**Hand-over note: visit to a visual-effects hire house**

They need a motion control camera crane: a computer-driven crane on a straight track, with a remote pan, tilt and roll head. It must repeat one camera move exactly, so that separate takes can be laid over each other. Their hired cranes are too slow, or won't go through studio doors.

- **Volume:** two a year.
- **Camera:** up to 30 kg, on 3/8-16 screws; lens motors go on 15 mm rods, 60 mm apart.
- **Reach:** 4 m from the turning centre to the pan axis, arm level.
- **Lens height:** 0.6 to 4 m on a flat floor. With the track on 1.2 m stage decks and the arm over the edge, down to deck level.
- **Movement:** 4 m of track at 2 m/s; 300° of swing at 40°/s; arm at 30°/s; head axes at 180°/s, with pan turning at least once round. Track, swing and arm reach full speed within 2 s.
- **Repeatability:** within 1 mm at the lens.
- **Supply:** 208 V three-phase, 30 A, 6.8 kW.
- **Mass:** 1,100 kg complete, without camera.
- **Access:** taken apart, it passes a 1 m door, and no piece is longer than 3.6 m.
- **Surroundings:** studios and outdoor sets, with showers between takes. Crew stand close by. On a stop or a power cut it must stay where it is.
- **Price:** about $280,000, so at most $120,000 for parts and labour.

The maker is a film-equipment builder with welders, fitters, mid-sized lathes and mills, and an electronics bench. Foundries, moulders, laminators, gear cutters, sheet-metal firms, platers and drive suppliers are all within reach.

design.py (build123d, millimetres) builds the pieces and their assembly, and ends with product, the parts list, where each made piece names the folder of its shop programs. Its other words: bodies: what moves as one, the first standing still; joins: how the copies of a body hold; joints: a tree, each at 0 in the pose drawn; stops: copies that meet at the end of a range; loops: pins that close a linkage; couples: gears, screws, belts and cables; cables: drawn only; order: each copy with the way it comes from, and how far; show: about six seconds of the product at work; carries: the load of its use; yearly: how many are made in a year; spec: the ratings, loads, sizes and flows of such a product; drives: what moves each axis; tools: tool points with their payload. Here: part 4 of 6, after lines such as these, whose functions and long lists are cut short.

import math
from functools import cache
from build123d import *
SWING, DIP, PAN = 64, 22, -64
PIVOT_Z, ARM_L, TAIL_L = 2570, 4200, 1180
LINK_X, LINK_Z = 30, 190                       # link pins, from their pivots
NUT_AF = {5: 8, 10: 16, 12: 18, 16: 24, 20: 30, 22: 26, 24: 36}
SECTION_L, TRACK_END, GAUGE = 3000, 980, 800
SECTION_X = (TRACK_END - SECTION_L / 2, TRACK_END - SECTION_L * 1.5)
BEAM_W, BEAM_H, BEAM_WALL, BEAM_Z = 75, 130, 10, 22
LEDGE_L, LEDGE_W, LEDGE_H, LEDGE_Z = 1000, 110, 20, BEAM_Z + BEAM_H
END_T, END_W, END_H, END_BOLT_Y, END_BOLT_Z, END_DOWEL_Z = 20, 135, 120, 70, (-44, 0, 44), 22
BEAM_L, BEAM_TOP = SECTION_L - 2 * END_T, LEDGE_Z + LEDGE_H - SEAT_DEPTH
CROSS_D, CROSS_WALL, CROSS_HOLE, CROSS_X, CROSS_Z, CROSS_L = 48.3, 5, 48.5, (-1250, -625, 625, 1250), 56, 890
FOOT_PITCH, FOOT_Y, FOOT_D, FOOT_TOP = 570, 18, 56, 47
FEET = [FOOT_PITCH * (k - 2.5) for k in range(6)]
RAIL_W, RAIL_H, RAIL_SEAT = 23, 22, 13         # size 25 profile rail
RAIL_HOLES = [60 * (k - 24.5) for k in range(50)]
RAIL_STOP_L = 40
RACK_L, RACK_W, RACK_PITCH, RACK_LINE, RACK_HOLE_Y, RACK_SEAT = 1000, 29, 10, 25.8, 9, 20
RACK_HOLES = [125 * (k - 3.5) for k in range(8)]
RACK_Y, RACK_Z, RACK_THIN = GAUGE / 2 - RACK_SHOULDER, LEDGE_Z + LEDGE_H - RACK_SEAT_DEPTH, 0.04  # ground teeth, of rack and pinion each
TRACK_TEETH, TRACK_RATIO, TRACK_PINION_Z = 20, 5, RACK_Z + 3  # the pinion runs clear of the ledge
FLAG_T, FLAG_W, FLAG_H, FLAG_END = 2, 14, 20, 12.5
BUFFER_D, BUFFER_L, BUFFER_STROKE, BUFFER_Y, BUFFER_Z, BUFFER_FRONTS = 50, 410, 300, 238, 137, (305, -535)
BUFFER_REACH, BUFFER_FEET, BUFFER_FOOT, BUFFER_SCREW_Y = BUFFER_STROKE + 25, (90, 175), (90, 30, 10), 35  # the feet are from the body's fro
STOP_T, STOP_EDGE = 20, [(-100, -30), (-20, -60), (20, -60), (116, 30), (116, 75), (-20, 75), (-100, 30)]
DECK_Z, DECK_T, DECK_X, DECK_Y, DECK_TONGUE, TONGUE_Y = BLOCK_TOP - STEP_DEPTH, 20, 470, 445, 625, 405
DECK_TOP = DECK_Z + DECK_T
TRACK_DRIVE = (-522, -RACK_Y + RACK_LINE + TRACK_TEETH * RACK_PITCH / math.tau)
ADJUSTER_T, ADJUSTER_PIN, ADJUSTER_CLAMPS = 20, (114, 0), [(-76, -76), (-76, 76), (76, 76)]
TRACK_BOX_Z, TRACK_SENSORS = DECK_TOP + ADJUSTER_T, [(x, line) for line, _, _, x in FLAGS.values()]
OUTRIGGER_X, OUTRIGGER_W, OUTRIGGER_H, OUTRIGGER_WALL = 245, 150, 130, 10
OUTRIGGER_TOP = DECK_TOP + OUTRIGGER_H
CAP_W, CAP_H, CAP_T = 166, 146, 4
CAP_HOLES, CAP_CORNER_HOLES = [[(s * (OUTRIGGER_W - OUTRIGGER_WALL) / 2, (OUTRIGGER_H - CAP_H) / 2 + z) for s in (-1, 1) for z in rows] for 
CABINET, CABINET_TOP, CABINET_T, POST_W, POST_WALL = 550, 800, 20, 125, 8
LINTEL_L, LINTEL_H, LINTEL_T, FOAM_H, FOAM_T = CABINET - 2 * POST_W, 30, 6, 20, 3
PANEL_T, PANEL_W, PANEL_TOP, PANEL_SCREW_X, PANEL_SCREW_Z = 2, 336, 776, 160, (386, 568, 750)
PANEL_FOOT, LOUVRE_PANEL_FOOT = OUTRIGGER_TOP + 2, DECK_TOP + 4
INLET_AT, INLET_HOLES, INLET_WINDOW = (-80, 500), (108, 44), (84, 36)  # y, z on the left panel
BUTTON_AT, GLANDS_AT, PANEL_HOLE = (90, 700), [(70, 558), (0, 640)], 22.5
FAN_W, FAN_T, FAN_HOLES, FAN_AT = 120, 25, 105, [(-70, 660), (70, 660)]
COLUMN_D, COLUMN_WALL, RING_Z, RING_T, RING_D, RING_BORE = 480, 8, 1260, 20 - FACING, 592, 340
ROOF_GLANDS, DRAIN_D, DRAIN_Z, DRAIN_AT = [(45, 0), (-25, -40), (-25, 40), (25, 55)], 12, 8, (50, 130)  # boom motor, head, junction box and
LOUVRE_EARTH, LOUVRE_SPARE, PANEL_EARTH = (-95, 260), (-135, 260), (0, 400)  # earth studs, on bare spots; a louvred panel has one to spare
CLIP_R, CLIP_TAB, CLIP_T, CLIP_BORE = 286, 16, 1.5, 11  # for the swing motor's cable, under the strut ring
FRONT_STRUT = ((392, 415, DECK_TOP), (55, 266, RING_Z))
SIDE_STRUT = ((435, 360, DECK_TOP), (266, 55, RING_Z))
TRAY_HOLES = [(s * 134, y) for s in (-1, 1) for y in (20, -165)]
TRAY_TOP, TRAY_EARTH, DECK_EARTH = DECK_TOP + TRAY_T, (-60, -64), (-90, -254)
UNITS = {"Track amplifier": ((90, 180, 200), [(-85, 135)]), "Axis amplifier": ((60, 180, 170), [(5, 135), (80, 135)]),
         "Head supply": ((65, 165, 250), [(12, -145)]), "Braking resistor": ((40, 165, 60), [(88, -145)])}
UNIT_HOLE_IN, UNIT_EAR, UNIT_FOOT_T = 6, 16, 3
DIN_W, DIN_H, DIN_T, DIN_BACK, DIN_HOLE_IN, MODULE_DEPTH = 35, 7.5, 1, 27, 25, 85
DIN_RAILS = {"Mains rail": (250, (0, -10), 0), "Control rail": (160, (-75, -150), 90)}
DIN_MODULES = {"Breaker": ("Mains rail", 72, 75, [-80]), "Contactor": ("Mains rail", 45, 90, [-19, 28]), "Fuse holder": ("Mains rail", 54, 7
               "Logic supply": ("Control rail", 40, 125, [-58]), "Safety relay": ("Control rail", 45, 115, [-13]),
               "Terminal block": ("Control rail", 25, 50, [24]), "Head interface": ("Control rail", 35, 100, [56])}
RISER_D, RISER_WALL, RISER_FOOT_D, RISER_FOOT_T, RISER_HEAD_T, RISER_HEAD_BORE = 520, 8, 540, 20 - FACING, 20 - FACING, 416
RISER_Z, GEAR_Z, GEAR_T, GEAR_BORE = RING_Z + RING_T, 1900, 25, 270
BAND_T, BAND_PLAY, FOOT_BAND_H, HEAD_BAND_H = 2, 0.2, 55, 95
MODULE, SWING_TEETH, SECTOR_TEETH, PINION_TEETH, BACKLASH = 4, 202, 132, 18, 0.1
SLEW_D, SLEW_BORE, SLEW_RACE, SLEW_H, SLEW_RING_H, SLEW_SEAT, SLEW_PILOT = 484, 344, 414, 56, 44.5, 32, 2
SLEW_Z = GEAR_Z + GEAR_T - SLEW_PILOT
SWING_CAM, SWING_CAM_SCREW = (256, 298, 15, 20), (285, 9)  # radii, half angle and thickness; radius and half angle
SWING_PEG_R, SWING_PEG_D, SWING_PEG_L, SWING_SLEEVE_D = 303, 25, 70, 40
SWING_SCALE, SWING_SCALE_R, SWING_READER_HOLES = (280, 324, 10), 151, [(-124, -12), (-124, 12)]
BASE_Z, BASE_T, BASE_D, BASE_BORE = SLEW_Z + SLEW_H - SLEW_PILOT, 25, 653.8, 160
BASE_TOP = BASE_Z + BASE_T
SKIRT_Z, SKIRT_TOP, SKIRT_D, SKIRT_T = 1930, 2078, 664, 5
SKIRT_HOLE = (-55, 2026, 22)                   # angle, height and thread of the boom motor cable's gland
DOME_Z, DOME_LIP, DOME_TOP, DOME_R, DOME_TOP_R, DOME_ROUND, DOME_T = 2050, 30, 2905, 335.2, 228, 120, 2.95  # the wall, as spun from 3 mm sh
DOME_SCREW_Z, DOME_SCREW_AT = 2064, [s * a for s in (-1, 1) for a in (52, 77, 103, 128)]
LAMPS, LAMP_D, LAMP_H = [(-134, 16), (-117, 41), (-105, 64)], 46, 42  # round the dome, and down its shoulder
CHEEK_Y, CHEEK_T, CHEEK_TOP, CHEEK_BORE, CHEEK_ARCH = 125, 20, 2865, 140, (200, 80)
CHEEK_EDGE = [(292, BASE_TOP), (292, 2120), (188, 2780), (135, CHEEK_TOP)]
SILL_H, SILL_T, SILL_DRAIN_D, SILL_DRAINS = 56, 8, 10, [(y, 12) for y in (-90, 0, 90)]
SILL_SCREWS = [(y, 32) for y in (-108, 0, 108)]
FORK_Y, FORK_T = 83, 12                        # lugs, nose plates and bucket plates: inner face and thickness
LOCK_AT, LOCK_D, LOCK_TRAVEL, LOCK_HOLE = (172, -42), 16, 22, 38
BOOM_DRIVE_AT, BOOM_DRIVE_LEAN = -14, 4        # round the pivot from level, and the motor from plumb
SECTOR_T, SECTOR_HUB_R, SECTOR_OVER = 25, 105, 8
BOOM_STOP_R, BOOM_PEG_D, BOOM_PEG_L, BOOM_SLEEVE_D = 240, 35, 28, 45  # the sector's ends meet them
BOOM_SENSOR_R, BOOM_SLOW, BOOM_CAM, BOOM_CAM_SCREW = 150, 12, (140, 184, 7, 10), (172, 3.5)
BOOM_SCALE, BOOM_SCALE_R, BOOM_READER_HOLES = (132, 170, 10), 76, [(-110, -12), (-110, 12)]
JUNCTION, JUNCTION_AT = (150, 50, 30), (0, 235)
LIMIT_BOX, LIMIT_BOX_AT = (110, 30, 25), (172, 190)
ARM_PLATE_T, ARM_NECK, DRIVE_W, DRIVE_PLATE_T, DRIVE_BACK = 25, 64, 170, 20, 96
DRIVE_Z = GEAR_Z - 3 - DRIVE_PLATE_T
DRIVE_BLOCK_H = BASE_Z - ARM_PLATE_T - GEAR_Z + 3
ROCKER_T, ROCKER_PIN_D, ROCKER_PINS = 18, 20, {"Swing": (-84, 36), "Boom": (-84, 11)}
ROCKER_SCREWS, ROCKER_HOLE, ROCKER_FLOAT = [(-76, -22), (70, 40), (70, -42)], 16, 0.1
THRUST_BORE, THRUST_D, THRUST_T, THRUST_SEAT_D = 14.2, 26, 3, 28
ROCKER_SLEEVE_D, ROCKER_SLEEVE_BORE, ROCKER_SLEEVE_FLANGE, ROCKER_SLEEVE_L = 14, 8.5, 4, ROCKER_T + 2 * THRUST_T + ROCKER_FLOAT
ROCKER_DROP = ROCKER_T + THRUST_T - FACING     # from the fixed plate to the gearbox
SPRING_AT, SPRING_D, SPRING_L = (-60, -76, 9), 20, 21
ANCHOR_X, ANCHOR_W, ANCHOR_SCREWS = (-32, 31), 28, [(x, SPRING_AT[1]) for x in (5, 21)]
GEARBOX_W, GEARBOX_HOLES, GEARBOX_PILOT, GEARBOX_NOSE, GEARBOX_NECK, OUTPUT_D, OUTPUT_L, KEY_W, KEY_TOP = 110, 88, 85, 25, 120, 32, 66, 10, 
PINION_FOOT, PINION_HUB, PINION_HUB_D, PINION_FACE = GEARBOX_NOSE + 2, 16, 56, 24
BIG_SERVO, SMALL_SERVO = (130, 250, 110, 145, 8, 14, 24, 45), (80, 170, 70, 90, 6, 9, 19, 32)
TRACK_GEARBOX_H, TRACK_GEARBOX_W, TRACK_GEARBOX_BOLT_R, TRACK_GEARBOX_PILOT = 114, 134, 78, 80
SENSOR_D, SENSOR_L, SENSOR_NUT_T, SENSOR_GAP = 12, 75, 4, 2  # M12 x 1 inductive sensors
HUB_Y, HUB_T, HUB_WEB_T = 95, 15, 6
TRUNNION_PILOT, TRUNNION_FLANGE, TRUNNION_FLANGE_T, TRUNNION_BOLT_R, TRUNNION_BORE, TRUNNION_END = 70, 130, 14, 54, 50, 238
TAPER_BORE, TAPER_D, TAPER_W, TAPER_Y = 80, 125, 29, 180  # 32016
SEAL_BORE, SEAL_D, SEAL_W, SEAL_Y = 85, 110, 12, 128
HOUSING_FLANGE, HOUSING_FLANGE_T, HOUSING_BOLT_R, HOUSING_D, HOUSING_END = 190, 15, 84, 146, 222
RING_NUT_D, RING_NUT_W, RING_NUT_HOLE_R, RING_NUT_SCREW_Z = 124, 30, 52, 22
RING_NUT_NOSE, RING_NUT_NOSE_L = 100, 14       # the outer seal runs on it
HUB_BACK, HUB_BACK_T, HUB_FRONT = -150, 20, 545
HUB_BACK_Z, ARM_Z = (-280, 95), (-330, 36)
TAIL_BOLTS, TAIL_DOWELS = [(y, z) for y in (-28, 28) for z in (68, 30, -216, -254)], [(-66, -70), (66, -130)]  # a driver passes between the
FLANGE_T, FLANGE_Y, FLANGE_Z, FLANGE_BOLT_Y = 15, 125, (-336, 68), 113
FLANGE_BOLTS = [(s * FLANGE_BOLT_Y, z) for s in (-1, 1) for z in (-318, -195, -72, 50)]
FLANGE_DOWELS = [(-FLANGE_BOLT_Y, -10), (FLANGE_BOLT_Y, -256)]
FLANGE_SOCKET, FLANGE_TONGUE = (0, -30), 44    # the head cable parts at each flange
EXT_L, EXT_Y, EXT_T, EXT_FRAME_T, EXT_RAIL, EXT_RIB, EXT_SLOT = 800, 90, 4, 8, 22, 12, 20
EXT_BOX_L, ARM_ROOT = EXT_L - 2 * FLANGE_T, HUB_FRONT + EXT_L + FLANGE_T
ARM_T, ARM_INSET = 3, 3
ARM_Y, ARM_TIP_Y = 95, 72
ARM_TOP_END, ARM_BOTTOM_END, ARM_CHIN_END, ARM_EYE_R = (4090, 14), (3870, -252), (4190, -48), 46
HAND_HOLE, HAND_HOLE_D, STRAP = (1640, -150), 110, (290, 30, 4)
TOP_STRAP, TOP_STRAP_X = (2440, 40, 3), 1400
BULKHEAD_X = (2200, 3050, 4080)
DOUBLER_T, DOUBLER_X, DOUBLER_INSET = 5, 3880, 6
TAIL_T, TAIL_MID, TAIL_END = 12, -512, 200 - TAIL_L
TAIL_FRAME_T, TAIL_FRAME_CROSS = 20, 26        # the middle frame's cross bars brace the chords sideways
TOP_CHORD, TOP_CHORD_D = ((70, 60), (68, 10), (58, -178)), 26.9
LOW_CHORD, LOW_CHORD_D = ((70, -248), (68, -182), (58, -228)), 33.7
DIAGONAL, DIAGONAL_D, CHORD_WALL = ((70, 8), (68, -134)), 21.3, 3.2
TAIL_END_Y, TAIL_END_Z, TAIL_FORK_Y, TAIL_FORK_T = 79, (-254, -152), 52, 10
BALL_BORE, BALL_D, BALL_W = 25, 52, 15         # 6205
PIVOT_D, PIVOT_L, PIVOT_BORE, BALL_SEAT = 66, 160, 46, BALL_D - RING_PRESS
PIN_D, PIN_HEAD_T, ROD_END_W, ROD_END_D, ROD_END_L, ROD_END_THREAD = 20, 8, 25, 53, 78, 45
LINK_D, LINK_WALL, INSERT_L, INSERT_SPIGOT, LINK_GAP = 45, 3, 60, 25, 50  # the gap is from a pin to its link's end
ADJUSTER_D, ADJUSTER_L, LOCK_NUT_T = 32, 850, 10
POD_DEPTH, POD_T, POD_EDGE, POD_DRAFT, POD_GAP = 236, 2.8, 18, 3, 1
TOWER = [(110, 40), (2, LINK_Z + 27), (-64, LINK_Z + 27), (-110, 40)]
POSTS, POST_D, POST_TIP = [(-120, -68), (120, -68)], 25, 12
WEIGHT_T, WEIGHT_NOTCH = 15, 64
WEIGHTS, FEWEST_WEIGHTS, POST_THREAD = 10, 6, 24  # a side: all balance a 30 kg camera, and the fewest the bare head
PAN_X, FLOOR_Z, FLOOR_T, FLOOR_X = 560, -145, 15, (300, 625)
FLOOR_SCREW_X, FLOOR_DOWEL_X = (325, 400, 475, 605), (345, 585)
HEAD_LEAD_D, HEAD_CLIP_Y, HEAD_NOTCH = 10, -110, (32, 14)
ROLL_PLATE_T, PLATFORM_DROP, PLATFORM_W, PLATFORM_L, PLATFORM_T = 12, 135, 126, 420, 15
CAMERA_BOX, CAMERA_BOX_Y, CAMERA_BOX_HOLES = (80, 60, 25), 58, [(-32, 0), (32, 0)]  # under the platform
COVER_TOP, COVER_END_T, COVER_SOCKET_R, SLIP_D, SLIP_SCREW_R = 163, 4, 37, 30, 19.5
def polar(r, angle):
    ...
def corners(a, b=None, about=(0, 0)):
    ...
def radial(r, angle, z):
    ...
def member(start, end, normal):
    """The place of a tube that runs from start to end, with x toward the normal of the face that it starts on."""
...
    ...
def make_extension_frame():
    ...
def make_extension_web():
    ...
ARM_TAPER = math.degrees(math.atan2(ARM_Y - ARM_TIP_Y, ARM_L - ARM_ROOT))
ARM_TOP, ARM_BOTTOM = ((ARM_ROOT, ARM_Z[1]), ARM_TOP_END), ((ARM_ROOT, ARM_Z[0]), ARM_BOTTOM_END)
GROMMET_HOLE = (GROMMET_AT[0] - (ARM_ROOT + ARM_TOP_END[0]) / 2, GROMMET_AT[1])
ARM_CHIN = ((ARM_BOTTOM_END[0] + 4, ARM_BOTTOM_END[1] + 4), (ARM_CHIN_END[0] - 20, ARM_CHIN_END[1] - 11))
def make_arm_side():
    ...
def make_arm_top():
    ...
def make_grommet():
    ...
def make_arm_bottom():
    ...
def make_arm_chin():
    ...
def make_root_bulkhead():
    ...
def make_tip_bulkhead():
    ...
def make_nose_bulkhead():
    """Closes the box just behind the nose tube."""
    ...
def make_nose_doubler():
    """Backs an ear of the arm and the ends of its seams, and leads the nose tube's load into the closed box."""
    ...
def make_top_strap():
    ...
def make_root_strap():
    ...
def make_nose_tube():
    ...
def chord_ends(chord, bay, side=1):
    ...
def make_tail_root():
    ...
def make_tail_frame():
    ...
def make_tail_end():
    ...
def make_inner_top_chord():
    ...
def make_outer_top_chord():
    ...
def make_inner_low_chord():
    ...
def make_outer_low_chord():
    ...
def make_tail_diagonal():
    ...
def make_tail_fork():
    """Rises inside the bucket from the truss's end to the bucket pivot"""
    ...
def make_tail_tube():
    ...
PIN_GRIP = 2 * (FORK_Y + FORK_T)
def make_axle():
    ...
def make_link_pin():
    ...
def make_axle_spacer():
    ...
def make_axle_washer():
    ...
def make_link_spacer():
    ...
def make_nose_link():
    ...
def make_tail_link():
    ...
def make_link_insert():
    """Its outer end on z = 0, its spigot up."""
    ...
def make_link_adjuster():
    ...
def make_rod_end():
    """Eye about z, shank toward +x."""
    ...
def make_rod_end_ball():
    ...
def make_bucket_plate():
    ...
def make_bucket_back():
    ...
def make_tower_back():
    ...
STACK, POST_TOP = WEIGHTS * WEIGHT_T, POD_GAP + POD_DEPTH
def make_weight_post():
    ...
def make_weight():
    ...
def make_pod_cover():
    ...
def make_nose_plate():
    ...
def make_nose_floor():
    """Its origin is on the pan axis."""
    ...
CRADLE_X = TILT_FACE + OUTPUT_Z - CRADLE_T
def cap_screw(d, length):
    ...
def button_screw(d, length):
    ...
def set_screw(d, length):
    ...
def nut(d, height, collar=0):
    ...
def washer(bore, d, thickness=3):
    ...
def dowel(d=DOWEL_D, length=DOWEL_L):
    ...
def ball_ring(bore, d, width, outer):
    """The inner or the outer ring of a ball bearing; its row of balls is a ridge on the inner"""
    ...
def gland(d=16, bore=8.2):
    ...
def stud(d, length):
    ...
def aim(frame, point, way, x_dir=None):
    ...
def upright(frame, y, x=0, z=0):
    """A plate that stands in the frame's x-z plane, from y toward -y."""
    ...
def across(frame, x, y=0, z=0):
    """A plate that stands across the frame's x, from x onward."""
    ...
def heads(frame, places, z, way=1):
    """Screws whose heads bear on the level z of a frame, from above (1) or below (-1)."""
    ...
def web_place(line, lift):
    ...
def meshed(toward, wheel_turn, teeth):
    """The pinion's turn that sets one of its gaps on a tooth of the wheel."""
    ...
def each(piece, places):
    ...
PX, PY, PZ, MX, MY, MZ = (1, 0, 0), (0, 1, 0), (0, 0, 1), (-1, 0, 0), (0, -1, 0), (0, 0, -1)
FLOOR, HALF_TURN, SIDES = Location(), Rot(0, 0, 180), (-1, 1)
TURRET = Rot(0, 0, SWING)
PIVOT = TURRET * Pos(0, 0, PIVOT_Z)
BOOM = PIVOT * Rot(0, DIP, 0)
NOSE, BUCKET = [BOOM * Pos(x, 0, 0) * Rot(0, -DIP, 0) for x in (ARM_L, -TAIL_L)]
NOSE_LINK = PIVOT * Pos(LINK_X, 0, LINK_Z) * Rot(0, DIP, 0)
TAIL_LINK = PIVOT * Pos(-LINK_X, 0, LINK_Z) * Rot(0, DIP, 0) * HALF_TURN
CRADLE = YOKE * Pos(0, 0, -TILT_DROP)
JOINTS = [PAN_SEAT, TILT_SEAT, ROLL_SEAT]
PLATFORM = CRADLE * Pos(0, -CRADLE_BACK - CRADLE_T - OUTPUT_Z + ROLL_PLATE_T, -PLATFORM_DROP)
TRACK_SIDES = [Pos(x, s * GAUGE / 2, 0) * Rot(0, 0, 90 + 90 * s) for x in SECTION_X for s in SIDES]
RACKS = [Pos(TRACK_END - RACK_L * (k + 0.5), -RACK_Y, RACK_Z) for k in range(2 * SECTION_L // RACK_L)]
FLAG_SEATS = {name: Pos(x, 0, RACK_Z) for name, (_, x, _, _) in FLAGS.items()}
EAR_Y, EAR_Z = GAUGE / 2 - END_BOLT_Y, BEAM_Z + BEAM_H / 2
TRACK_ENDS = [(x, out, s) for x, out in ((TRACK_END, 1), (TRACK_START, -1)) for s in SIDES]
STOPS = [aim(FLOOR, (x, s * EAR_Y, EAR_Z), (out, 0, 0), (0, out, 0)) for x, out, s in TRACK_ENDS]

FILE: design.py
STOP_PLATES = [aim(FLOOR, (x + out * STOP_T * (s == out), s * EAR_Y, EAR_Z), (-s, 0, 0), (0, -s, 0)) for x, out, s in TRACK_ENDS]
TRACK_JOINTS = [across(FLOOR, TRACK_END - SECTION_L, s * EAR_Y, EAR_Z) for s in SIDES]
EAR_BOLTS, BUFFERS = [(0, z) for z in END_BOLT_Z], [aim(FLOOR, (x, s * BUFFER_Y, BUFFER_Z), (out, 0, 0), (0, out, 0)) for x, out in zip(BUFFER_FRONTS, (1, -1)) for s in SIDES]
QUARTERS = [(1, 1), (-1, 1), (-1, -1), (1, -1)]
QUARTER_TURNS = [Rot(0, 0, 90 * k) for k in range(4)]
CAPS = [aim(FLOOR, (sx * OUTRIGGER_X, s * DECK_Y, DECK_TOP + OUTRIGGER_H / 2), (0, s, 0), (-s, 0, 0)) for sx in SIDES for s in SIDES]
LOUVRE_PANELS = [aim(at, (0, -CABINET / 2, PANEL_TOP), (0, -1, 0), (-1, 0, 0)) for at in QUARTER_TURNS[::2]]
LEFT_PANEL, RIGHT_PANEL = across(FLOOR, -CABINET / 2 - PANEL_T), across(FLOOR, CABINET / 2)
PLUG = aim(FLOOR, (-CABINET / 2 - PANEL_T, *INLET_AT), (-1, 0, 0), (0, -1, 0))
PANEL_FITTINGS = heads(LEFT_PANEL, [BUTTON_AT, *GLANDS_AT], 0, -1)
EARTHS, CLIP = [Pos(*TRAY_EARTH, TRAY_TOP), Pos(*DECK_EARTH, DECK_TOP)], aim(FLOOR, (CLIP_R, 0, RING_Z), (0, 0, -1), (1, 0, 0))
PANEL_EARTHS = [aim(at, (x, -CABINET / 2, z), PY, MZ) for at, (x, z) in zip(QUARTER_TURNS, [LOUVRE_EARTH, PANEL_EARTH] * 2)]
SPARE_EARTHS = [aim(at, (LOUVRE_SPARE[0], -CABINET / 2, LOUVRE_SPARE[1]), PY, MZ) for at in QUARTER_TURNS[::2]]

ROOF, LINTELS = heads(FLOOR, ROOF_GLANDS, CABINET_TOP), [upright(at, POST_WALL - CABINET / 2, 0, CABINET_TOP - CABINET_T) for at in QUARTER_TURNS]
DIN_SEATS = {name: Pos(*at, TRAY_TOP) * Rot(0, 0, angle) for name, (_, at, angle) in DIN_RAILS.items()}
SEATS = {name: heads(FLOOR, places, TRAY_TOP) for name, (_, places) in UNITS.items()} | {name: [DIN_SEATS[rail] * Pos(x, 0) for x in xs] for name, (rail, _, _, xs) in DIN_MODULES.items()}
TRACK_SENSOR_Z, SWING_SENSOR_Z, BOOM_SENSOR_Y = RACK_Z + FLAG_H + SENSOR_GAP, GEAR_Z + GEAR_T + SWING_CAM[3] + SENSOR_GAP, HUB_Y + BOOM_CAM[3] + SENSOR_GAP
SWING_TARGET, BOOM_TARGET = Pos(0, 0, GEAR_Z + GEAR_T) * Rot(0, 0, SWING - 90), aim(BOOM, (0, HUB_Y, 0), PY, MZ)

ADJUSTER, TRACK_BOX = Pos(*TRACK_DRIVE, DECK_TOP), Pos(*TRACK_DRIVE, TRACK_BOX_Z)
TRACK_MOTOR = TRACK_BOX * Pos(0, 0, TRACK_GEARBOX_H) * Rot(0, 0, 90)
TRACK_OUTPUT = TRACK_BOX * Rot(0, 0, -90 + (TRACK_END - TRACK_DRIVE[0]) % RACK_PITCH * 360 / TRACK_TEETH / RACK_PITCH)
SWING_BOX = TURRET * Pos(*SWING_PINION, DRIVE_Z - ROCKER_DROP)
BOOM_BOX_AT = (BOOM_PINION[0], -CHEEK_Y - CHEEK_T - ROCKER_DROP, BOOM_PINION[1])
(LEAN_X, LEAN_Z), (MESH_X, MESH_Z) = polar(1, BOOM_DRIVE_LEAN - 90), polar(1, meshed(BOOM_DRIVE_AT, -DIP, SECTOR_TEETH))
BOOM_BOX = aim(PIVOT, BOOM_BOX_AT, (0, 1, 0), (LEAN_X, 0, LEAN_Z))
BOXES = [SWING_BOX, BOOM_BOX]
SPRING_SEATS, ROCKER_SLEEVES = [aim(box, SPRING_AT, MX) for box in BOXES], [p for box in BOXES for p in heads(box, ROCKER_SCREWS, ROCKER_T + THRUST_T, -1)]
BOX_OUTPUTS = [SWING_BOX * Rot(0, 0, meshed(-90, -SWING, SWING_TEETH)), aim(PIVOT, BOOM_BOX_AT, (0, 1, 0), (MESH_X, 0, MESH_Z))]
MOTORS = [box * Location(GEARBOX_INPUT) * Rot(0, 0, socket_at) for box, socket_at in zip(BOXES, (-90, 180))]

DOME, SKIRT_GLAND = TURRET * Pos(0, 0, DOME_Z), TURRET * Location(radial(SKIRT_D / 2, *SKIRT_HOLE[:2]))
DRIVE_CHEEK, SENSOR_CHEEK = upright(PIVOT, -CHEEK_Y), upright(PIVOT, CHEEK_Y + CHEEK_T)
LOCK, SILL = DRIVE_CHEEK * Pos(*LOCK_AT, CHEEK_T), across(TURRET, SILL_T - CHEEK_EDGE[0][0], 0, BASE_TOP)
HUB_ENDS, CHEEK_ENDS = [[aim(frame, (0, 0, 0), (0, s, 0), (1, 0, 0)) for s in SIDES] for frame in (BOOM, PIVOT)]
ARM_JOINTS = [across(BOOM, x) for x in (HUB_FRONT, HUB_FRONT + EXT_L)]
ARM_SIDES = [upright(BOOM * Pos(ARM_ROOT, s * (ARM_Y - ARM_T / 2), 0) * Rot(0, 0, -s * ARM_TAPER), 0, -ARM_ROOT) for s in SIDES]
EXT_X, ARM_ROOF = HUB_FRONT + EXT_L / 2, web_place(ARM_TOP, -ARM_INSET - ARM_T / 2)
ARM_TOP_LEAN = math.degrees(math.atan2(ARM_TOP_END[1] - ARM_Z[1], ARM_TOP_END[0] - ARM_ROOT))
SOCKETS = [at * Pos(COVER_SOCKET_R, 0, COVER_TOP) for at in JOINTS] + [at * Pos(*FLANGE_SOCKET) * Rot(0, 0, -90) for at in ARM_JOINTS]
HEAD_CLIP, CAMERA_SEAT = aim(CRADLE, (CRADLE_X, HEAD_CLIP_Y, 0), MX, PY), PLATFORM * Pos(0, CAMERA_BOX_Y, -PLATFORM_T)
PIVOT_AXES = [aim(frame, (0, 0, 0), (0, 1, 0), (1, 0, 0)) for frame in (NOSE, BUCKET)]
PIN_AXES = [aim(frame, (s * LINK_X, 0, LINK_Z), (0, 1, 0), (1, 0, 0)) for frame, s in ((PIVOT, 1), (NOSE, 1), (PIVOT, -1), (BUCKET, -1))]
LINK_ENDS = [link * Pos(x, 0, 0) * Rot(0, 0, turn_by) for link, length in ((NOSE_LINK, ARM_L), (TAIL_LINK, TAIL_L)) for x, turn_by in ((0, 0), (length, 180))]
POD_SIDES = [aim(BUCKET, (0, s * (FORK_Y + FORK_T), 0), (0, s, 0), (-s, 0, 0)) for s in SIDES]
TOWER_LEAN, TOWER_RISE = TOWER[2][0] - TOWER[3][0], TOWER[2][1] - TOWER[3][1]
SHOULDER = LINK_GAP + INSERT_L - INSERT_SPIGOT
LAMP_NUT_DEPTH = DOME_ROUND - math.sqrt((DOME_ROUND - DOME_T) ** 2 - NUT_AF[22] ** 2 / 3)


def lamp_on_dome(at):
    return DOME * lamp_place(*at)


def on_arm_sides(thickness):
    """A plate on the outer face of each of the arm's sides."""
    return [at * Pos(0, 0, z) for at, z in zip(ARM_SIDES, (ARM_T / 2, -ARM_T / 2 - thickness))]


if __name__ == "__main__":
    assembly = Compound(children=[
        *each(make_track_beam(), [at * Pos(0, 0, BEAM_Z) for at in TRACK_SIDES]),  # Track beam
        *each(make_cross_tube(), [upright(FLOOR, CROSS_L / 2, x + along, BEAM_Z + CROSS_Z) for x in SECTION_X for along in CROSS_X]),  # Cross tube
        *each(make_tube_plug(), [aim(FLOOR, (x + along, s * CROSS_L / 2, BEAM_Z + CROSS_Z), (0, s, 0)) for x in SECTION_X for s in SIDES for along in CROSS_X]),  # Tube plug
        *each(make_end_plate(), [across(at, s * SECTION_L / 2, 0, EAR_Z) * Rot(90 + 90 * s, 0, 0) for at in TRACK_SIDES for s in SIDES]),  # End plate
        *each(make_rack_ledge(), [at * Pos(k * LEDGE_L, 0, LEDGE_Z) for at in TRACK_SIDES for k in (-1, 0, 1)]),  # Rack ledge
        *each(make_foot(), [at * Pos(x, -FOOT_Y, 0) for at in TRACK_SIDES for x in FEET]),  # Foot
        *each(make_rail(), [at * Pos(0, 0, BEAM_TOP) for at in TRACK_SIDES]),  # Rail
        *each(cap_screw(6, 45), [at * Pos(x, 0, BEAM_TOP + RAIL_SEAT) for at in TRACK_SIDES for x in RAIL_HOLES]),  # Rail screw
        *each(make_rack(), RACKS),  # Rack
        *each(cap_screw(8, 30), [at * Pos(x, RACK_HOLE_Y, RACK_SEAT) for at in RACKS for x in RACK_HOLES]),  # Rack screw
        FLAG_SEATS["Reverse flag"] * make_reverse_flag(),  # Reverse flag-1
        FLAG_SEATS["Home flag"] * make_home_flag(),  # Home flag-1
        FLAG_SEATS["Limit flag"] * make_limit_flag(),  # Limit flag-1
        *each(button_screw(8, 12), [p for name, at in FLAG_SEATS.items() for p in heads(at, flag_shape(name)[2], FLAG_T)]),  # Flag screw
        *each(dowel(), [at * Pos(0, -s * END_DOWEL_Z, -10) for at, s in zip(TRACK_JOINTS, SIDES)]),  # Track dowel
        *each(make_rail_stop(), [Pos(x - out * RAIL_STOP_L / 2, s * GAUGE / 2, BEAM_TOP) for x, out, s in TRACK_ENDS]),  # Rail stop
        *each(make_stop_plate(), STOP_PLATES),  # Stop plate
        *each(cap_screw(12, 60), [p for at in TRACK_JOINTS + STOPS for p in heads(at, EAR_BOLTS, END_T)]),  # Track bolt
        *each(nut(12, 10.8), [p for at in TRACK_JOINTS + STOPS for p in heads(at, EAR_BOLTS, -END_T, -1)]),  # Track nut

        Pos(0, 0, DECK_Z) * make_deck(),  # Deck-1
        *each(make_outrigger(), [Pos(s * OUTRIGGER_X, 0, DECK_TOP + OUTRIGGER_H / 2) for s in SIDES]),  # Outrigger
        *each(make_post(), [at * Pos(-CABINET / 2, -CABINET / 2, OUTRIGGER_TOP) for at in QUARTER_TURNS]),  # Post
        Pos(0, 0, CABINET_TOP - CABINET_T) * make_cabinet_top(),  # Cabinet top-1
        *each(make_lintel(), LINTELS),  # Lintel
        *each(roof_strip(FOAM_H, FOAM_T), [at * Pos(0, 0, LINTEL_T) for at in LINTELS]),  # Panel seal
        Pos(0, 0, CABINET_TOP) * make_column(),  # Column-1
        Pos(0, 0, RING_Z) * make_strut_ring(),  # Strut ring-1
        *each(make_front_strut(), [member(*strut_ends(FRONT_STRUT, *q), (0, 0, 1)) for q in QUARTERS]),  # Front strut
        *each(make_side_strut(), [member(*strut_ends(SIDE_STRUT, *q), (0, 0, 1)) for q in QUARTERS]),  # Side strut
        *each(make_front_rung(), [at * member(*FRONT_RUNG[:3]) for at in QUARTER_TURNS[::2]]),  # Front rung
        *each(make_side_rung(), [at * member(*SIDE_RUNG[:3]) for at in QUARTER_TURNS[::2]]),  # Side rung
        *each(make_left_corner_rung(), [at * member(*LEFT_RUNG[:3]) for at in QUARTER_TURNS[::2]]),  # Left corner rung
        *each(make_right_corner_rung(), [at * member(*RIGHT_RUNG[:3]) for at in QUARTER_TURNS[::2]]),  # Right corner rung
        CLIP * make_cable_clip(),  # Cable clip-1
        CLIP * Pos(0, CLIP_TAB, CLIP_T) * button_screw(5, 10),  # Clip screw-1
        *each(make_outrigger_cap(), CAPS),  # Outrigger cap
        *each(cap_screw(5, 14), [p for at in CAPS for p in heads(at, CAP_HOLES, CAP_T)]),  # Cap screw
        *each(button_screw(4, 12), [p for at in CAPS for p in heads(at, CAP_CORNER_HOLES, CAP_T)]),  # Corner screw
        *each(make_ball_block(), [Pos(x, y, BEAM_TOP) for x, y in BLOCK_AT]),  # Ball block
        *each(cap_screw(8, 40), heads(FLOOR, BLOCK_SCREWS, DECK_TOP + OUTRIGGER_WALL)),  # Block screw
        *each(make_access_cap(), heads(FLOOR, BLOCK_SCREWS, OUTRIGGER_TOP)),  # Access cap
        *each(make_track_buffer(), BUFFERS),  # Track buffer
        *each(cap_screw(8, 25), heads(FLOOR, BUFFER_SCREWS, DECK_Z - BUFFER_FOOT[2], -1)),  # Buffer screw
        *each(make_sensor(), heads(FLOOR, TRACK_SENSORS, TRACK_SENSOR_Z)),  # Track sensor
        *each(nut(SENSOR_D, SENSOR_NUT_T), heads(FLOOR, TRACK_SENSORS, DECK_TOP)),  # Track sensor nut
        ADJUSTER * make_track_drive_plate(),  # Track drive plate-1
        ADJUSTER * Pos(*ADJUSTER_PIN, -14) * dowel(),  # Track drive dowel-1
        *each(washer(10.5, 20, 2), heads(TRACK_BOX, ADJUSTER_CLAMPS, 0)),  # Track drive washer
        *each(cap_screw(10, 40), heads(TRACK_BOX, ADJUSTER_CLAMPS, 2)),  # Track drive screw
        TRACK_BOX * make_track_gearbox(),  # Track gearbox-1
        TRACK_OUTPUT * make_track_gearbox_output(),  # Track gearbox output-1
        TRACK_BOX * make_track_gearbox_input(),  # Track gearbox input-1
        TRACK_OUTPUT * Pos(0, 0, TRACK_PINION_Z - TRACK_BOX_Z) * make_track_pinion(),  # Track pinion-1
        *each(cap_screw(8, 30), heads(TRACK_BOX, TRACK_GEARBOX_HOLES, 15)),  # Track gearbox screw
        TRACK_MOTOR * make_servo_case(BIG_SERVO),  # Track motor-1
        TRACK_MOTOR * make_servo_rotor(BIG_SERVO),  # Track motor rotor-1
        *each(cap_screw(8, 30), heads(TRACK_MOTOR, servo_holes(BIG_SERVO), BIG_SERVO[5])),  # Track motor screw

        Pos(0, 0, DECK_TOP) * make_tray(),  # Tray-1
        *each(button_screw(6, 16), heads(FLOOR, TRAY_HOLES, TRAY_TOP)),  # Tray screw
        *each(make_unit("Track amplifier"), SEATS["Track amplifier"]),  # Track amplifier
        *each(make_unit("Axis amplifier"), SEATS["Axis amplifier"]),  # Axis amplifier
        DIN_SEATS["Mains rail"] * make_din_rail("Mains rail"),  # Mains rail-1
        DIN_SEATS["Control rail"] * make_din_rail("Control rail"),  # Control rail-1
        *each(make_module("Breaker"), SEATS["Breaker"]),  # Breaker
        *each(make_module("Contactor"), SEATS["Contactor"]),  # Contactor
        *each(make_module("Fuse holder"), SEATS["Fuse holder"]),  # Fuse holder
        *each(make_module("Logic supply"), SEATS["Logic supply"]),  # Logic supply
        *each(make_module("Safety relay"), SEATS["Safety relay"]),  # Safety relay
        *each(make_module("Terminal block"), SEATS["Terminal block"]),  # Terminal block
        *each(make_module("Head interface"), SEATS["Head interface"]),  # Head interface
        *each(make_unit("Head supply"), SEATS["Head supply"]),  # Head supply
        *each(make_unit("Braking resistor"), SEATS["Braking resistor"]),  # Braking resistor
        *each(button_screw(4, 6), heads(FLOOR, UNIT_SCREWS, TRAY_TOP + UNIT_FOOT_T) + heads(FLOOR, DIN_SCREWS, TRAY_TOP + DIN_T)),  # Unit screw
        *each(washer(5.3, 10, 0.6), EARTHS + PANEL_EARTHS),  # Earth lock washer
        *each(make_earth_lug(), [at * Pos(0, 0, 0.6) for at in EARTHS + PANEL_EARTHS]),  # Earth lug
        *each(cap_screw(5, 12), [at * Pos(0, 0, 1.6) for at in EARTHS]),  # Earth screw
        *each(button_screw(5, 12), [at * Pos(0, 0, -PANEL_T) * Rot(180, 0, 0) for at in PANEL_EARTHS + SPARE_EARTHS]),  # Earth stud
        *each(nut(5, 4.7, 1.5), heads(FLOOR, [TRAY_EARTH], DECK_TOP, -1) + [at * Pos(0, 0, 1.6) for at in PANEL_EARTHS] + SPARE_EARTHS),  # Earth nut
        *each(make_louvre_panel(), LOUVRE_PANELS),  # Louvre panel
        LOUVRE_PANELS[1] * Pos(0, PANEL_TOP - LOUVRE_PANEL_FOOT) * make_lead_grommet(),  # Lead grommet-1
        LEFT_PANEL * make_inlet_panel(),  # Inlet panel-1
        RIGHT_PANEL * make_fan_panel(),  # Fan panel-1
        *each(button_screw(5, 10), [p for at in QUARTER_TURNS for p in heads(upright(at, -CABINET / 2), PANEL_HOLES, PANEL_T)]),  # Panel screw
        PLUG * make_bundle_plug(),  # Bundle plug-1
        *each(button_screw(4, 8), heads(PLUG, corners(*INLET_HOLES), -PANEL_T, -1)),  # Plug screw
        PANEL_FITTINGS[0] * make_stop_button(),  # Stop button-1
        *each(make_motor_gland(), [*PANEL_FITTINGS[1:], SKIRT_GLAND, *ROOF[:2]]),  # Motor gland
        *each(gland(), ROOF[2:]),  # Roof gland
        *each(nut(22, 6), [at * Pos(0, 0, -PANEL_T) * Rot(180, 0, 0) for at in PANEL_FITTINGS]),  # Panel nut
        *each(make_fan(), heads(RIGHT_PANEL, FAN_AT, 0, -1)),  # Fan
        *each(make_fan_hood(), heads(RIGHT_PANEL, FAN_AT, PANEL_T)),  # Fan hood
        *each(cap_screw(4, 35), heads(RIGHT_PANEL, FAN_SCREWS, -FAN_T, -1)),  # Fan screw

        Pos(0, 0, RISER_Z) * make_riser_foot(),  # Riser foot-1
        Pos(0, 0, RISER_Z + RISER_FOOT_T) * make_riser_shell(),  # Riser shell-1
        Pos(0, 0, RISER_Z + RISER_FOOT_T) * make_foot_band(),  # Foot band-1
        Pos(0, 0, GEAR_Z - RISER_HEAD_T - HEAD_BAND_H) * make_head_band(),  # Head band-1
        Pos(0, 0, GEAR_Z - RISER_HEAD_T) * make_riser_head(),  # Riser head-1
        *each(dowel(), heads(FLOOR, RISER_DOWELS, RISER_Z - 14) + heads(FLOOR, GEAR_DOWELS, GEAR_Z - 14)),  # Column dowel
        *each(cap_screw(12, 35), heads(FLOOR, RISER_HOLES, RING_Z, -1)),  # Riser bolt
        Pos(0, 0, GEAR_Z) * make_swing_gear(),  # Swing gear-1
        Pos(0, 0, SLEW_Z) * make_slewing_outer_ring(),  # Slewing outer ring-1
        TURRET * Pos(0, 0, SLEW_Z) * make_slewing_inner_ring(),  # Slewing inner ring-1
        *each(cap_screw(12, 70), heads(FLOOR, SLEW_OUTER_HOLES, SLEW_Z + SLEW_SEAT)),  # Slewing bolt
        Pos(0, 0, GEAR_Z + GEAR_T) * encoder_scale(SWING_SCALE, SWING_SCALE_HOLES),  # Swing scale-1
        *each(cap_screw(4, 20), heads(FLOOR, SWING_SCALE_HOLES, GEAR_Z + GEAR_T + SWING_SCALE[2])),  # Swing scale screw
        Pos(*SWING_PEG, GEAR_Z) * dowel(SWING_PEG_D, SWING_PEG_L),  # Swing peg-1
        Pos(*SWING_PEG, GEAR_Z + GEAR_T) * stop_sleeve(SWING_SLEEVE_D, SWING_PEG_D, SWING_PEG_L - GEAR_T),  # Swing buffer-1
        SWING_TARGET * make_swing_target(),  # Swing target-1
        *each(button_screw(8, 30), heads(SWING_TARGET, SWING_CAM_HOLES, SWING_CAM[3])),  # Swing target screw
        BOOM_TARGET * make_boom_target(),  # Boom target-1
        *each(cap_screw(6, 25), heads(BOOM_TARGET, BOOM_CAM_HOLES, BOOM_CAM[3])),  # Boom target screw

        TURRET * Pos(0, 0, BASE_Z) * make_turret_base(),  # Turret base-1
        TURRET * Pos(0, 0, SKIRT_Z) * make_skirt(),  # Skirt-1
        TURRET * Pos(0, 0, BASE_TOP) * make_kerb(),  # Kerb-1
        DRIVE_CHEEK * make_drive_cheek(),  # Drive cheek-1
        SENSOR_CHEEK * make_sensor_cheek(),  # Sensor cheek-1
        TURRET * Pos(0, 0, TIE_Z) * make_cheek_tie(),  # Cheek tie-1
        SILL * make_sill(),  # Sill-1
        *each(cap_screw(8, 12), heads(SILL, SILL_SCREWS, 0, -1)),  # Sill screw
        *each(make_link_lug(), [upright(PIVOT, y) for y in (-FORK_Y, FORK_Y + FORK_T)]),  # Link lug
        *each(cap_screw(12, 45), heads(TURRET, SLEW_INNER_HOLES, BASE_TOP)),  # Turret bolt
        TURRET * Pos(0, 0, BASE_Z) * Rot(180, 0, 0) * encoder_reader(-SWING_SCALE[0] / 2 + 2, -113, 50, SWING_READER_HOLES),  # Swing reader-1
        *each(cap_screw(4, 35), heads(TURRET, SWING_READER_HOLES, BASE_TOP)),  # Swing reader screw
        *each(make_sensor(), heads(TURRET, SWING_SENSORS, SWING_SENSOR_Z) + heads(upright(PIVOT, BOOM_SENSOR_Y), BOOM_SENSORS, 0, -1)),  # Turret sensor
        *each(nut(SENSOR_D, SENSOR_NUT_T), heads(TURRET, SWING_SENSORS, BASE_TOP) + heads(SENSOR_CHEEK, BOOM_SENSORS, 0, -1)),  # Turret sensor nut
        TURRET * Pos(*JUNCTION_AT, BASE_TOP) * make_junction_box(),  # Junction box-1
        *each(cap_screw(5, 40), heads(TURRET * Pos(*JUNCTION_AT), JUNCTION_HOLES, BASE_TOP + JUNCTION[2])),  # Junction screw
        TURRET * Pos(*LIMIT_BOX_AT, BASE_TOP) * make_limit_box(),  # Limit box-1
        *each(cap_screw(5, 40), heads(TURRET * Pos(*LIMIT_BOX_AT), LIMIT_BOX_HOLES, BASE_TOP + LIMIT_BOX[2])),  # Limit box screw
        TURRET * Pos(0, 0, BASE_Z - ARM_PLATE_T) * make_drive_arm(),  # Drive arm-1
        *each(dowel(), heads(TURRET, ARM_FOOT_DOWELS, BASE_Z - 14)),  # Drive arm dowel
        *each(washer(13, 24, 2.5), heads(TURRET, ARM_FOOT_BOLTS, BASE_TOP)),  # Drive arm washer
        *each(cap_screw(12, 45), heads(TURRET, ARM_FOOT_BOLTS, BASE_TOP + 2.5)),  # Drive arm bolt

        TURRET * Pos(0, 0, DRIVE_Z + DRIVE_PLATE_T) * make_drive_block(),  # Drive block-1
        TURRET * Pos(0, 0, DRIVE_Z) * make_drive_plate(),  # Drive plate-1
        *each(dowel(), heads(TURRET, DRIVE_DOWELS, DRIVE_Z + DRIVE_PLATE_T + DRIVE_BLOCK_H - 14) + heads(TURRET, DRIVE_DOWELS, DRIVE_Z + DRIVE_PLATE_T + 14, -1)),  # Drive dowel
        *each(washer(13, 24, 2.5), heads(TURRET, DRIVE_BOLTS, BASE_Z)),  # Drive washer
        *each(cap_screw(12, 100), heads(TURRET, DRIVE_BOLTS, BASE_Z + 2.5)),  # Drive bolt
        SWING_BOX * make_swing_rocker(),  # Swing rocker-1
        BOOM_BOX * make_boom_rocker(),  # Boom rocker-1
        *each(dowel(ROCKER_PIN_D, 2 * ROCKER_DROP), [box * Pos(*pin) for box, pin in zip(BOXES, ROCKER_PINS.values())]),  # Rocker pin
        *each(make_thrust_washer(), [p for box in BOXES for z in (ROCKER_T, -THRUST_T) for p in heads(box, ROCKER_SCREWS, z)]),  # Thrust washer
        *each(make_rocker_sleeve(), ROCKER_SLEEVES),  # Rocker sleeve
        *each(cap_screw(8, 45), [at * Pos(0, 0, ROCKER_SLEEVE_L + ROCKER_SLEEVE_FLANGE) for at in ROCKER_SLEEVES]),  # Rocker screw
        *each(make_spring_anchor(), BOXES),  # Spring anchor
        *each(cap_screw(8, 35), [p for box in BOXES for p in heads(box, ANCHOR_SCREWS, 0, -1)]),  # Anchor screw
        SPRING_SEATS[0] * make_mesh_spring(),  # Swing spring-1
        SPRING_SEATS[1] * make_mesh_spring(),  # Boom spring-1
        *each(cap_screw(10, 70), [at * Pos(0, 0, SPRING_L) for at in SPRING_SEATS]),  # Spring screw
        *each(make_angle_gearbox(), BOXES[:1]),  # Swing gearbox
        *each(make_angle_gearbox_output(), BOX_OUTPUTS[:1]),  # Swing gearbox output
        *each(make_angle_gearbox_input(), MOTORS[:1]),  # Swing gearbox input
        *each(make_angle_gearbox(), BOXES[1:]),  # Boom gearbox
        *each(make_angle_gearbox_output(), BOX_OUTPUTS[1:]),  # Boom gearbox output
        *each(make_angle_gearbox_input(), MOTORS[1:]),  # Boom gearbox input
        *each(make_pinion(), [at * Pos(0, 0, PINION_FOOT) for at in BOX_OUTPUTS]),  # Pinion
        *each(set_screw(6, 8), [across(at, KEY_TOP - 0.3 + 8, 0, PINION_FOOT + PINION_HUB / 2) for at in BOX_OUTPUTS]),  # Pinion screw
        *each(washer(8.4, 16, 1.6), [p for at in BOXES for p in heads(at, corners(GEARBOX_HOLES), -GEARBOX_W, -1)]),  # Gearbox washer
        *each(cap_screw(8, 130), [p for at in BOXES for p in heads(at, corners(GEARBOX_HOLES), -GEARBOX_W - 1.6, -1)]),  # Gearbox screw
        *each(make_servo_case(SMALL_SERVO), MOTORS),  # Axis motor
        *each(make_servo_rotor(SMALL_SERVO), MOTORS),  # Axis motor rotor
        *each(cap_screw(6, 20), [p for at in MOTORS for p in heads(at, servo_holes(SMALL_SERVO), SMALL_SERVO[5])]),  # Axis motor screw
        *each(make_boom_peg(), heads(DRIVE_CHEEK, BOOM_STOPS, 0, -1)),  # Boom peg
        *each(stop_sleeve(BOOM_SLEEVE_D, BOOM_PEG_D, BOOM_PEG_L), heads(DRIVE_CHEEK, BOOM_STOPS, 0, -1)),  # Boom buffer
        *each(washer(17, 40, 6), heads(DRIVE_CHEEK, BOOM_STOPS, CHEEK_T)),  # Peg washer
        *each(cap_screw(16, 45), heads(DRIVE_CHEEK, BOOM_STOPS, CHEEK_T + 6)),  # Peg screw
        upright(PIVOT, CHEEK_Y) * encoder_reader(-122, -BOOM_SCALE[1] / 2 - 2, 28, BOOM_READER_HOLES),  # Boom reader-1
        *each(cap_screw(4, 30), heads(SENSOR_CHEEK, BOOM_READER_HOLES, 0, -1)),  # Boom reader screw
        LOCK * make_lock_body(),  # Lock body-1
        LOCK * make_lock_pin(),  # Lock pin-1
        DOME * make_dome(),  # Dome-1
        *each(button_screw(5, 10), [TURRET * Location(radial(DOME_R, a, DOME_SCREW_Z)) for a in DOME_SCREW_AT]),  # Dome screw
        *each(make_lamp(), map(lamp_on_dome, LAMPS[::2])),  # Run lamp
        lamp_on_dome(LAMPS[1]) * make_lamp(),  # Warning lamp-1
        *each(make_lamp_bezel(), map(lamp_on_dome, (*LAMPS[::2], LAMPS[1]))),  # Lamp bezel
        *each(nut(22, 6), [DOME * Location(lamp_seat(*at, LAMP_NUT_DEPTH)) * Rot(180, 0, 0) for at in LAMPS]),  # Lamp nut

        upright(BOOM, HUB_T - HUB_Y) * make_hub_side(),  # Hub side-1
        upright(BOOM, HUB_Y) * make_far_hub_side(),  # Far hub side-1
        web_place(HUB_TOP, -HUB_WEB_T * 1.5) * make_hub_top(),  # Hub top-1
        web_place(HUB_BOTTOM, HUB_WEB_T * 1.5) * make_hub_bottom(),  # Hub bottom-1
        across(BOOM, HUB_BACK) * make_hub_back(),  # Hub back-1
        *each(make_tapped_flange(), [at * Pos(0, 0, -FLANGE_T) for at in ARM_JOINTS]),  # Tapped flange
        *each(make_plain_flange(), ARM_JOINTS),  # Plain flange
        *each(dowel(), [p for at in ARM_JOINTS for p in heads(at, FLANGE_DOWELS, -14)]),  # Arm dowel
        *each(cap_screw(10, 30), [p for at in ARM_JOINTS for p in heads(at, FLANGE_BOLTS, FLANGE_T)]),  # Arm bolt
        upright(BOOM, -HUB_Y) * make_sector(),  # Sector-1
        *each(dowel(), heads(upright(BOOM, -HUB_Y), SECTOR_DOWELS, -14)),  # Sector dowel
        *each(cap_screw(12, 30), heads(upright(BOOM, -HUB_Y), SECTOR_HOLES, SECTOR_T - 12)),  # Sector bolt
        upright(BOOM, HUB_Y + BOOM_SCALE[2]) * encoder_scale(BOOM_SCALE, BOOM_SCALE_HOLES),  # Boom scale-1
        *each(cap_screw(4, 20), heads(upright(BOOM, HUB_Y + BOOM_SCALE[2]), BOOM_SCALE_HOLES, 0, -1)),  # Boom scale screw
        *each(make_trunnion(), HUB_ENDS),  # Trunnion
        *each(cap_screw(10, 30), [p for at in HUB_ENDS for p in heads(at, TRUNNION_HOLES, HUB_Y + TRUNNION_FLANGE_T)]),  # Trunnion bolt
        *each(make_bearing_housing(), CHEEK_ENDS),  # Bearing housing
        *each(cap_screw(8, 30), [p for at in CHEEK_ENDS for p in heads(at, HOUSING_HOLES, CHEEK_Y + CHEEK_T + HOUSING_FLANGE_T)]),  # Housing bolt
        *each(lip_seal(SEAL_BORE, SEAL_D), [at * Pos(0, 0, SEAL_Y + 2) for at in CHEEK_ENDS]),  # Lip seal
        *each(lip_seal(RING_NUT_NOSE, TAPER_D), [at * Pos(0, 0, HOUSING_END) * Rot(180, 0, 0) for at in CHEEK_ENDS]),  # Outer seal
        *each(make_taper_cup(), [at * Pos(0, 0, TAPER_Y) for at in CHEEK_ENDS]),  # Taper cup
        *each(make_taper_cone(), [at * Pos(0, 0, TAPER_Y) for at in HUB_ENDS]),  # Taper cone
        *each(make_ring_nut(), [at * Pos(0, 0, TAPER_Y + TAPER_W) for at in HUB_ENDS]),  # Ring nut
        *each(set_screw(6, 20), [across(at, TAPER_BORE / 2 + 20, 0, TAPER_Y + TAPER_W + RING_NUT_SCREW_Z) for at in HUB_ENDS]),  # Ring nut screw
        *each(make_extension_side(), [upright(BOOM, y, EXT_X) for y in (EXT_T - EXT_Y, EXT_Y)]),  # Extension side
        *each(make_extension_frame(), [upright(BOOM, y, EXT_X) for y in (-EXT_Y, EXT_Y + EXT_FRAME_T)]),  # Extension frame
        *each(make_extension_web(), [BOOM * Pos(EXT_X, 0, z) for z in (ARM_Z[0] + EXT_T, ARM_Z[1] - 2 * EXT_T)]),  # Extension web
        *each(make_arm_side(), ARM_SIDES),  # Arm side
        ARM_ROOF * make_arm_top(),  # Arm top-1
        ARM_ROOF * Pos(*GROMMET_HOLE) * make_grommet(),  # Grommet-1
        web_place(ARM_BOTTOM, ARM_INSET + ARM_T / 2) * make_arm_bottom(),  # Arm bottom-1
        web_place(ARM_CHIN, ARM_INSET + ARM_T / 2) * make_arm_chin(),  # Arm chin-1
        across(BOOM, BULKHEAD_X[0]) * make_root_bulkhead(),  # Root bulkhead-1
        across(BOOM, BULKHEAD_X[1]) * make_tip_bulkhead(),  # Tip bulkhead-1
        across(BOOM, BULKHEAD_X[2]) * make_nose_bulkhead(),  # Nose bulkhead-1
        *each(make_nose_doubler(), on_arm_sides(DOUBLER_T)),  # Nose doubler
        *each(make_top_strap(), [at * Pos(TOP_STRAP_X, ARM_Z[1] - DOUBLER_INSET) * Rot(0, 0, ARM_TOP_LEAN) for at in on_arm_sides(TOP_STRAP[2])]),  # Top strap
        *each(make_root_strap(), [at * Pos(ARM_ROOT + 30 + STRAP[0] / 2, ARM_Z[0] + 30) for at in on_arm_sides(STRAP[2])]),  # Root strap
        PIVOT_AXES[0] * make_nose_tube(),  # Nose tube-1
        across(BOOM, HUB_BACK - TAIL_T) * make_tail_root(),  # Tail root-1
        across(BOOM, TAIL_MID - TAIL_FRAME_T) * make_tail_frame(),  # Tail frame-1
        across(BOOM, TAIL_END - TAIL_T) * make_tail_end(),  # Tail end-1
        *each(make_inner_top_chord(), [BOOM * member(*chord_ends(TOP_CHORD, 0, s), (-1, 0, 0)) for s in SIDES]),  # Inner top chord
        *each(make_outer_top_chord(), [BOOM * member(*chord_ends(TOP_CHORD, 1, s), (-1, 0, 0)) for s in SIDES]),  # Outer top chord
        *each(make_inner_low_chord(), [BOOM * member(*chord_ends(LOW_CHORD, 0, s), (-1, 0, 0)) for s in SIDES]),  # Inner low chord
        *each(make_outer_low_chord(), [BOOM * member(*chord_ends(LOW_CHORD, 1, s), (-1, 0, 0)) for s in SIDES]),  # Outer low chord
        *each(make_tail_diagonal(), [BOOM * member(*chord_ends(DIAGONAL, 0, s), (-1, 0, 0)) for s in SIDES]),  # Tail diagonal
        *each(make_tail_fork(), [upright(BOOM, y, -TAIL_L) for y in (-TAIL_FORK_Y, TAIL_FORK_Y + TAIL_FORK_T)]),  # Tail fork
        PIVOT_AXES[1] * make_tail_tube(),  # Tail tube-1
        *each(cap_screw(12, 30), heads(across(BOOM, HUB_BACK), TAIL_BOLTS, -TAIL_T, -1)),  # Tail bolt
        *each(dowel(), heads(across(BOOM, HUB_BACK), TAIL_DOWELS, 14, -1)),  # Tail dowel

        *each(ball_ring(BALL_BORE, BALL_D, BALL_W, True), [at * Pos(0, 0, z) for at in PIVOT_AXES for z in (-PIVOT_L / 2, PIVOT_L / 2 - BALL_W)]),  # Pivot outer ring
        *each(ball_ring(BALL_BORE, BALL_D, BALL_W, False), [at * Pos(0, 0, z) for at in PIVOT_AXES for z in (-PIVOT_L / 2, PIVOT_L / 2 - BALL_W)]),  # Pivot inner ring
        *each(make_axle_spacer(), [at * Pos(0, 0, BALL_W - PIVOT_L / 2) for at in PIVOT_AXES]),  # Axle spacer
        *each(make_axle_washer(), [at * Pos(0, 0, z) for at in PIVOT_AXES for z in (-FORK_Y, PIVOT_L / 2)]),  # Axle washer
        *each(make_axle(), [at * Pos(0, 0, -PIN_GRIP / 2) for at in PIVOT_AXES]),  # Axle
        *each(washer(21, 37), [at * Pos(0, 0, PIN_GRIP / 2) for at in PIVOT_AXES]),  # Large washer
        *each(nut(20, 18, 6), [at * Pos(0, 0, PIN_GRIP / 2 + 3) for at in PIVOT_AXES]),  # Large nut
        *each(make_link_pin(), [at * Pos(0, 0, -PIN_GRIP / 2) for at in PIN_AXES]),  # Link pin
        *each(make_link_spacer(), [at * Pos(0, 0, z) for at in PIN_AXES for z in (-FORK_Y, ROD_END_W / 2)]),  # Link spacer
        *each(washer(17, 30), [at * Pos(0, 0, PIN_GRIP / 2) for at in PIN_AXES]),  # Pin washer
        *each(nut(16, 14.8, 4.8), [at * Pos(0, 0, PIN_GRIP / 2 + 3) for at in PIN_AXES]),  # Pin nut
        *each(make_rod_end(), [upright(at, 0) for at in LINK_ENDS]),  # Rod end
        *each(make_rod_end_ball(), PIN_AXES),  # Rod end ball
        *each(nut(20, LOCK_NUT_T), [across(at, LINK_GAP) * Rot(180, 0, 90) for at in LINK_ENDS]),  # Link nut
        *each(make_link_insert(), [across(at, LINK_GAP + more) for at, more in zip(LINK_ENDS, (0, ADJUSTER_L, 0, 0))]),  # Link insert
        across(NOSE_LINK, SHOULDER) * make_nose_link(),  # Nose link-1
        across(TAIL_LINK, SHOULDER) * make_tail_link(),  # Tail link-1
        across(LINK_ENDS[1], LINK_GAP) * make_link_adjuster(),  # Link adjuster-1
        across(LINK_ENDS[1], LINK_GAP + ADJUSTER_L + 40) * stud(20, 80),  # Link stud-1

        *each(make_bucket_plate(), [upright(BUCKET, y) for y in (-FORK_Y, FORK_Y + FORK_T)]),  # Bucket plate
        upright(BUCKET, FORK_Y) * make_bucket_back(),  # Bucket back-1
        aim(BUCKET, (TOWER[3][0] + 5, 0, TOWER[3][1]), (TOWER_RISE, 0, -TOWER_LEAN), (TOWER_LEAN, 0, TOWER_RISE)) * make_tower_back(),  # Tower back-1
        *each(make_weight_post(), [at * Pos(x, y, 0) for at in POD_SIDES for x, y in POSTS]),  # Weight post
        *each(make_weight(), [at * Pos(0, 0, k * WEIGHT_T) for at in POD_SIDES for k in range(WEIGHTS)]),  # Weight
        *each(washer(25, 44, 4), [p for at in POD_SIDES for p in heads(at, POSTS, STACK)]),  # Weight washer
        *each(nut(POST_THREAD, 21.5, 7.2), [p for at in POD_SIDES for p in heads(at, POSTS, STACK + 4)]),  # Weight nut
        *each(make_pod_cover(), [at * Pos(0, 0, POD_GAP) for at in POD_SIDES]),  # Pod cover
        *each(washer(6.4, 18, 1.6), [p for at in POD_SIDES for p in heads(at, POSTS, POST_TOP)]),  # Pod washer
        *each(button_screw(6, 12), [p for at in POD_SIDES for p in heads(at, POSTS, POST_TOP + 1.6)]),  # Pod screw

        *each(make_nose_plate(), [upright(NOSE, y) for y in (-FORK_Y, FORK_Y + FORK_T)]),  # Nose plate
        NOSE * Pos(PAN_X, 0, FLOOR_Z - FLOOR_T) * make_nose_floor(),  # Nose floor-1
        *each(cap_screw(8, 25), [aim(NOSE, (x, s * PIN_GRIP / 2, FLOOR_Z - FLOOR_T / 2), (0, s, 0)) for s in SIDES for x in FLOOR_SCREW_X]),  # Floor screw
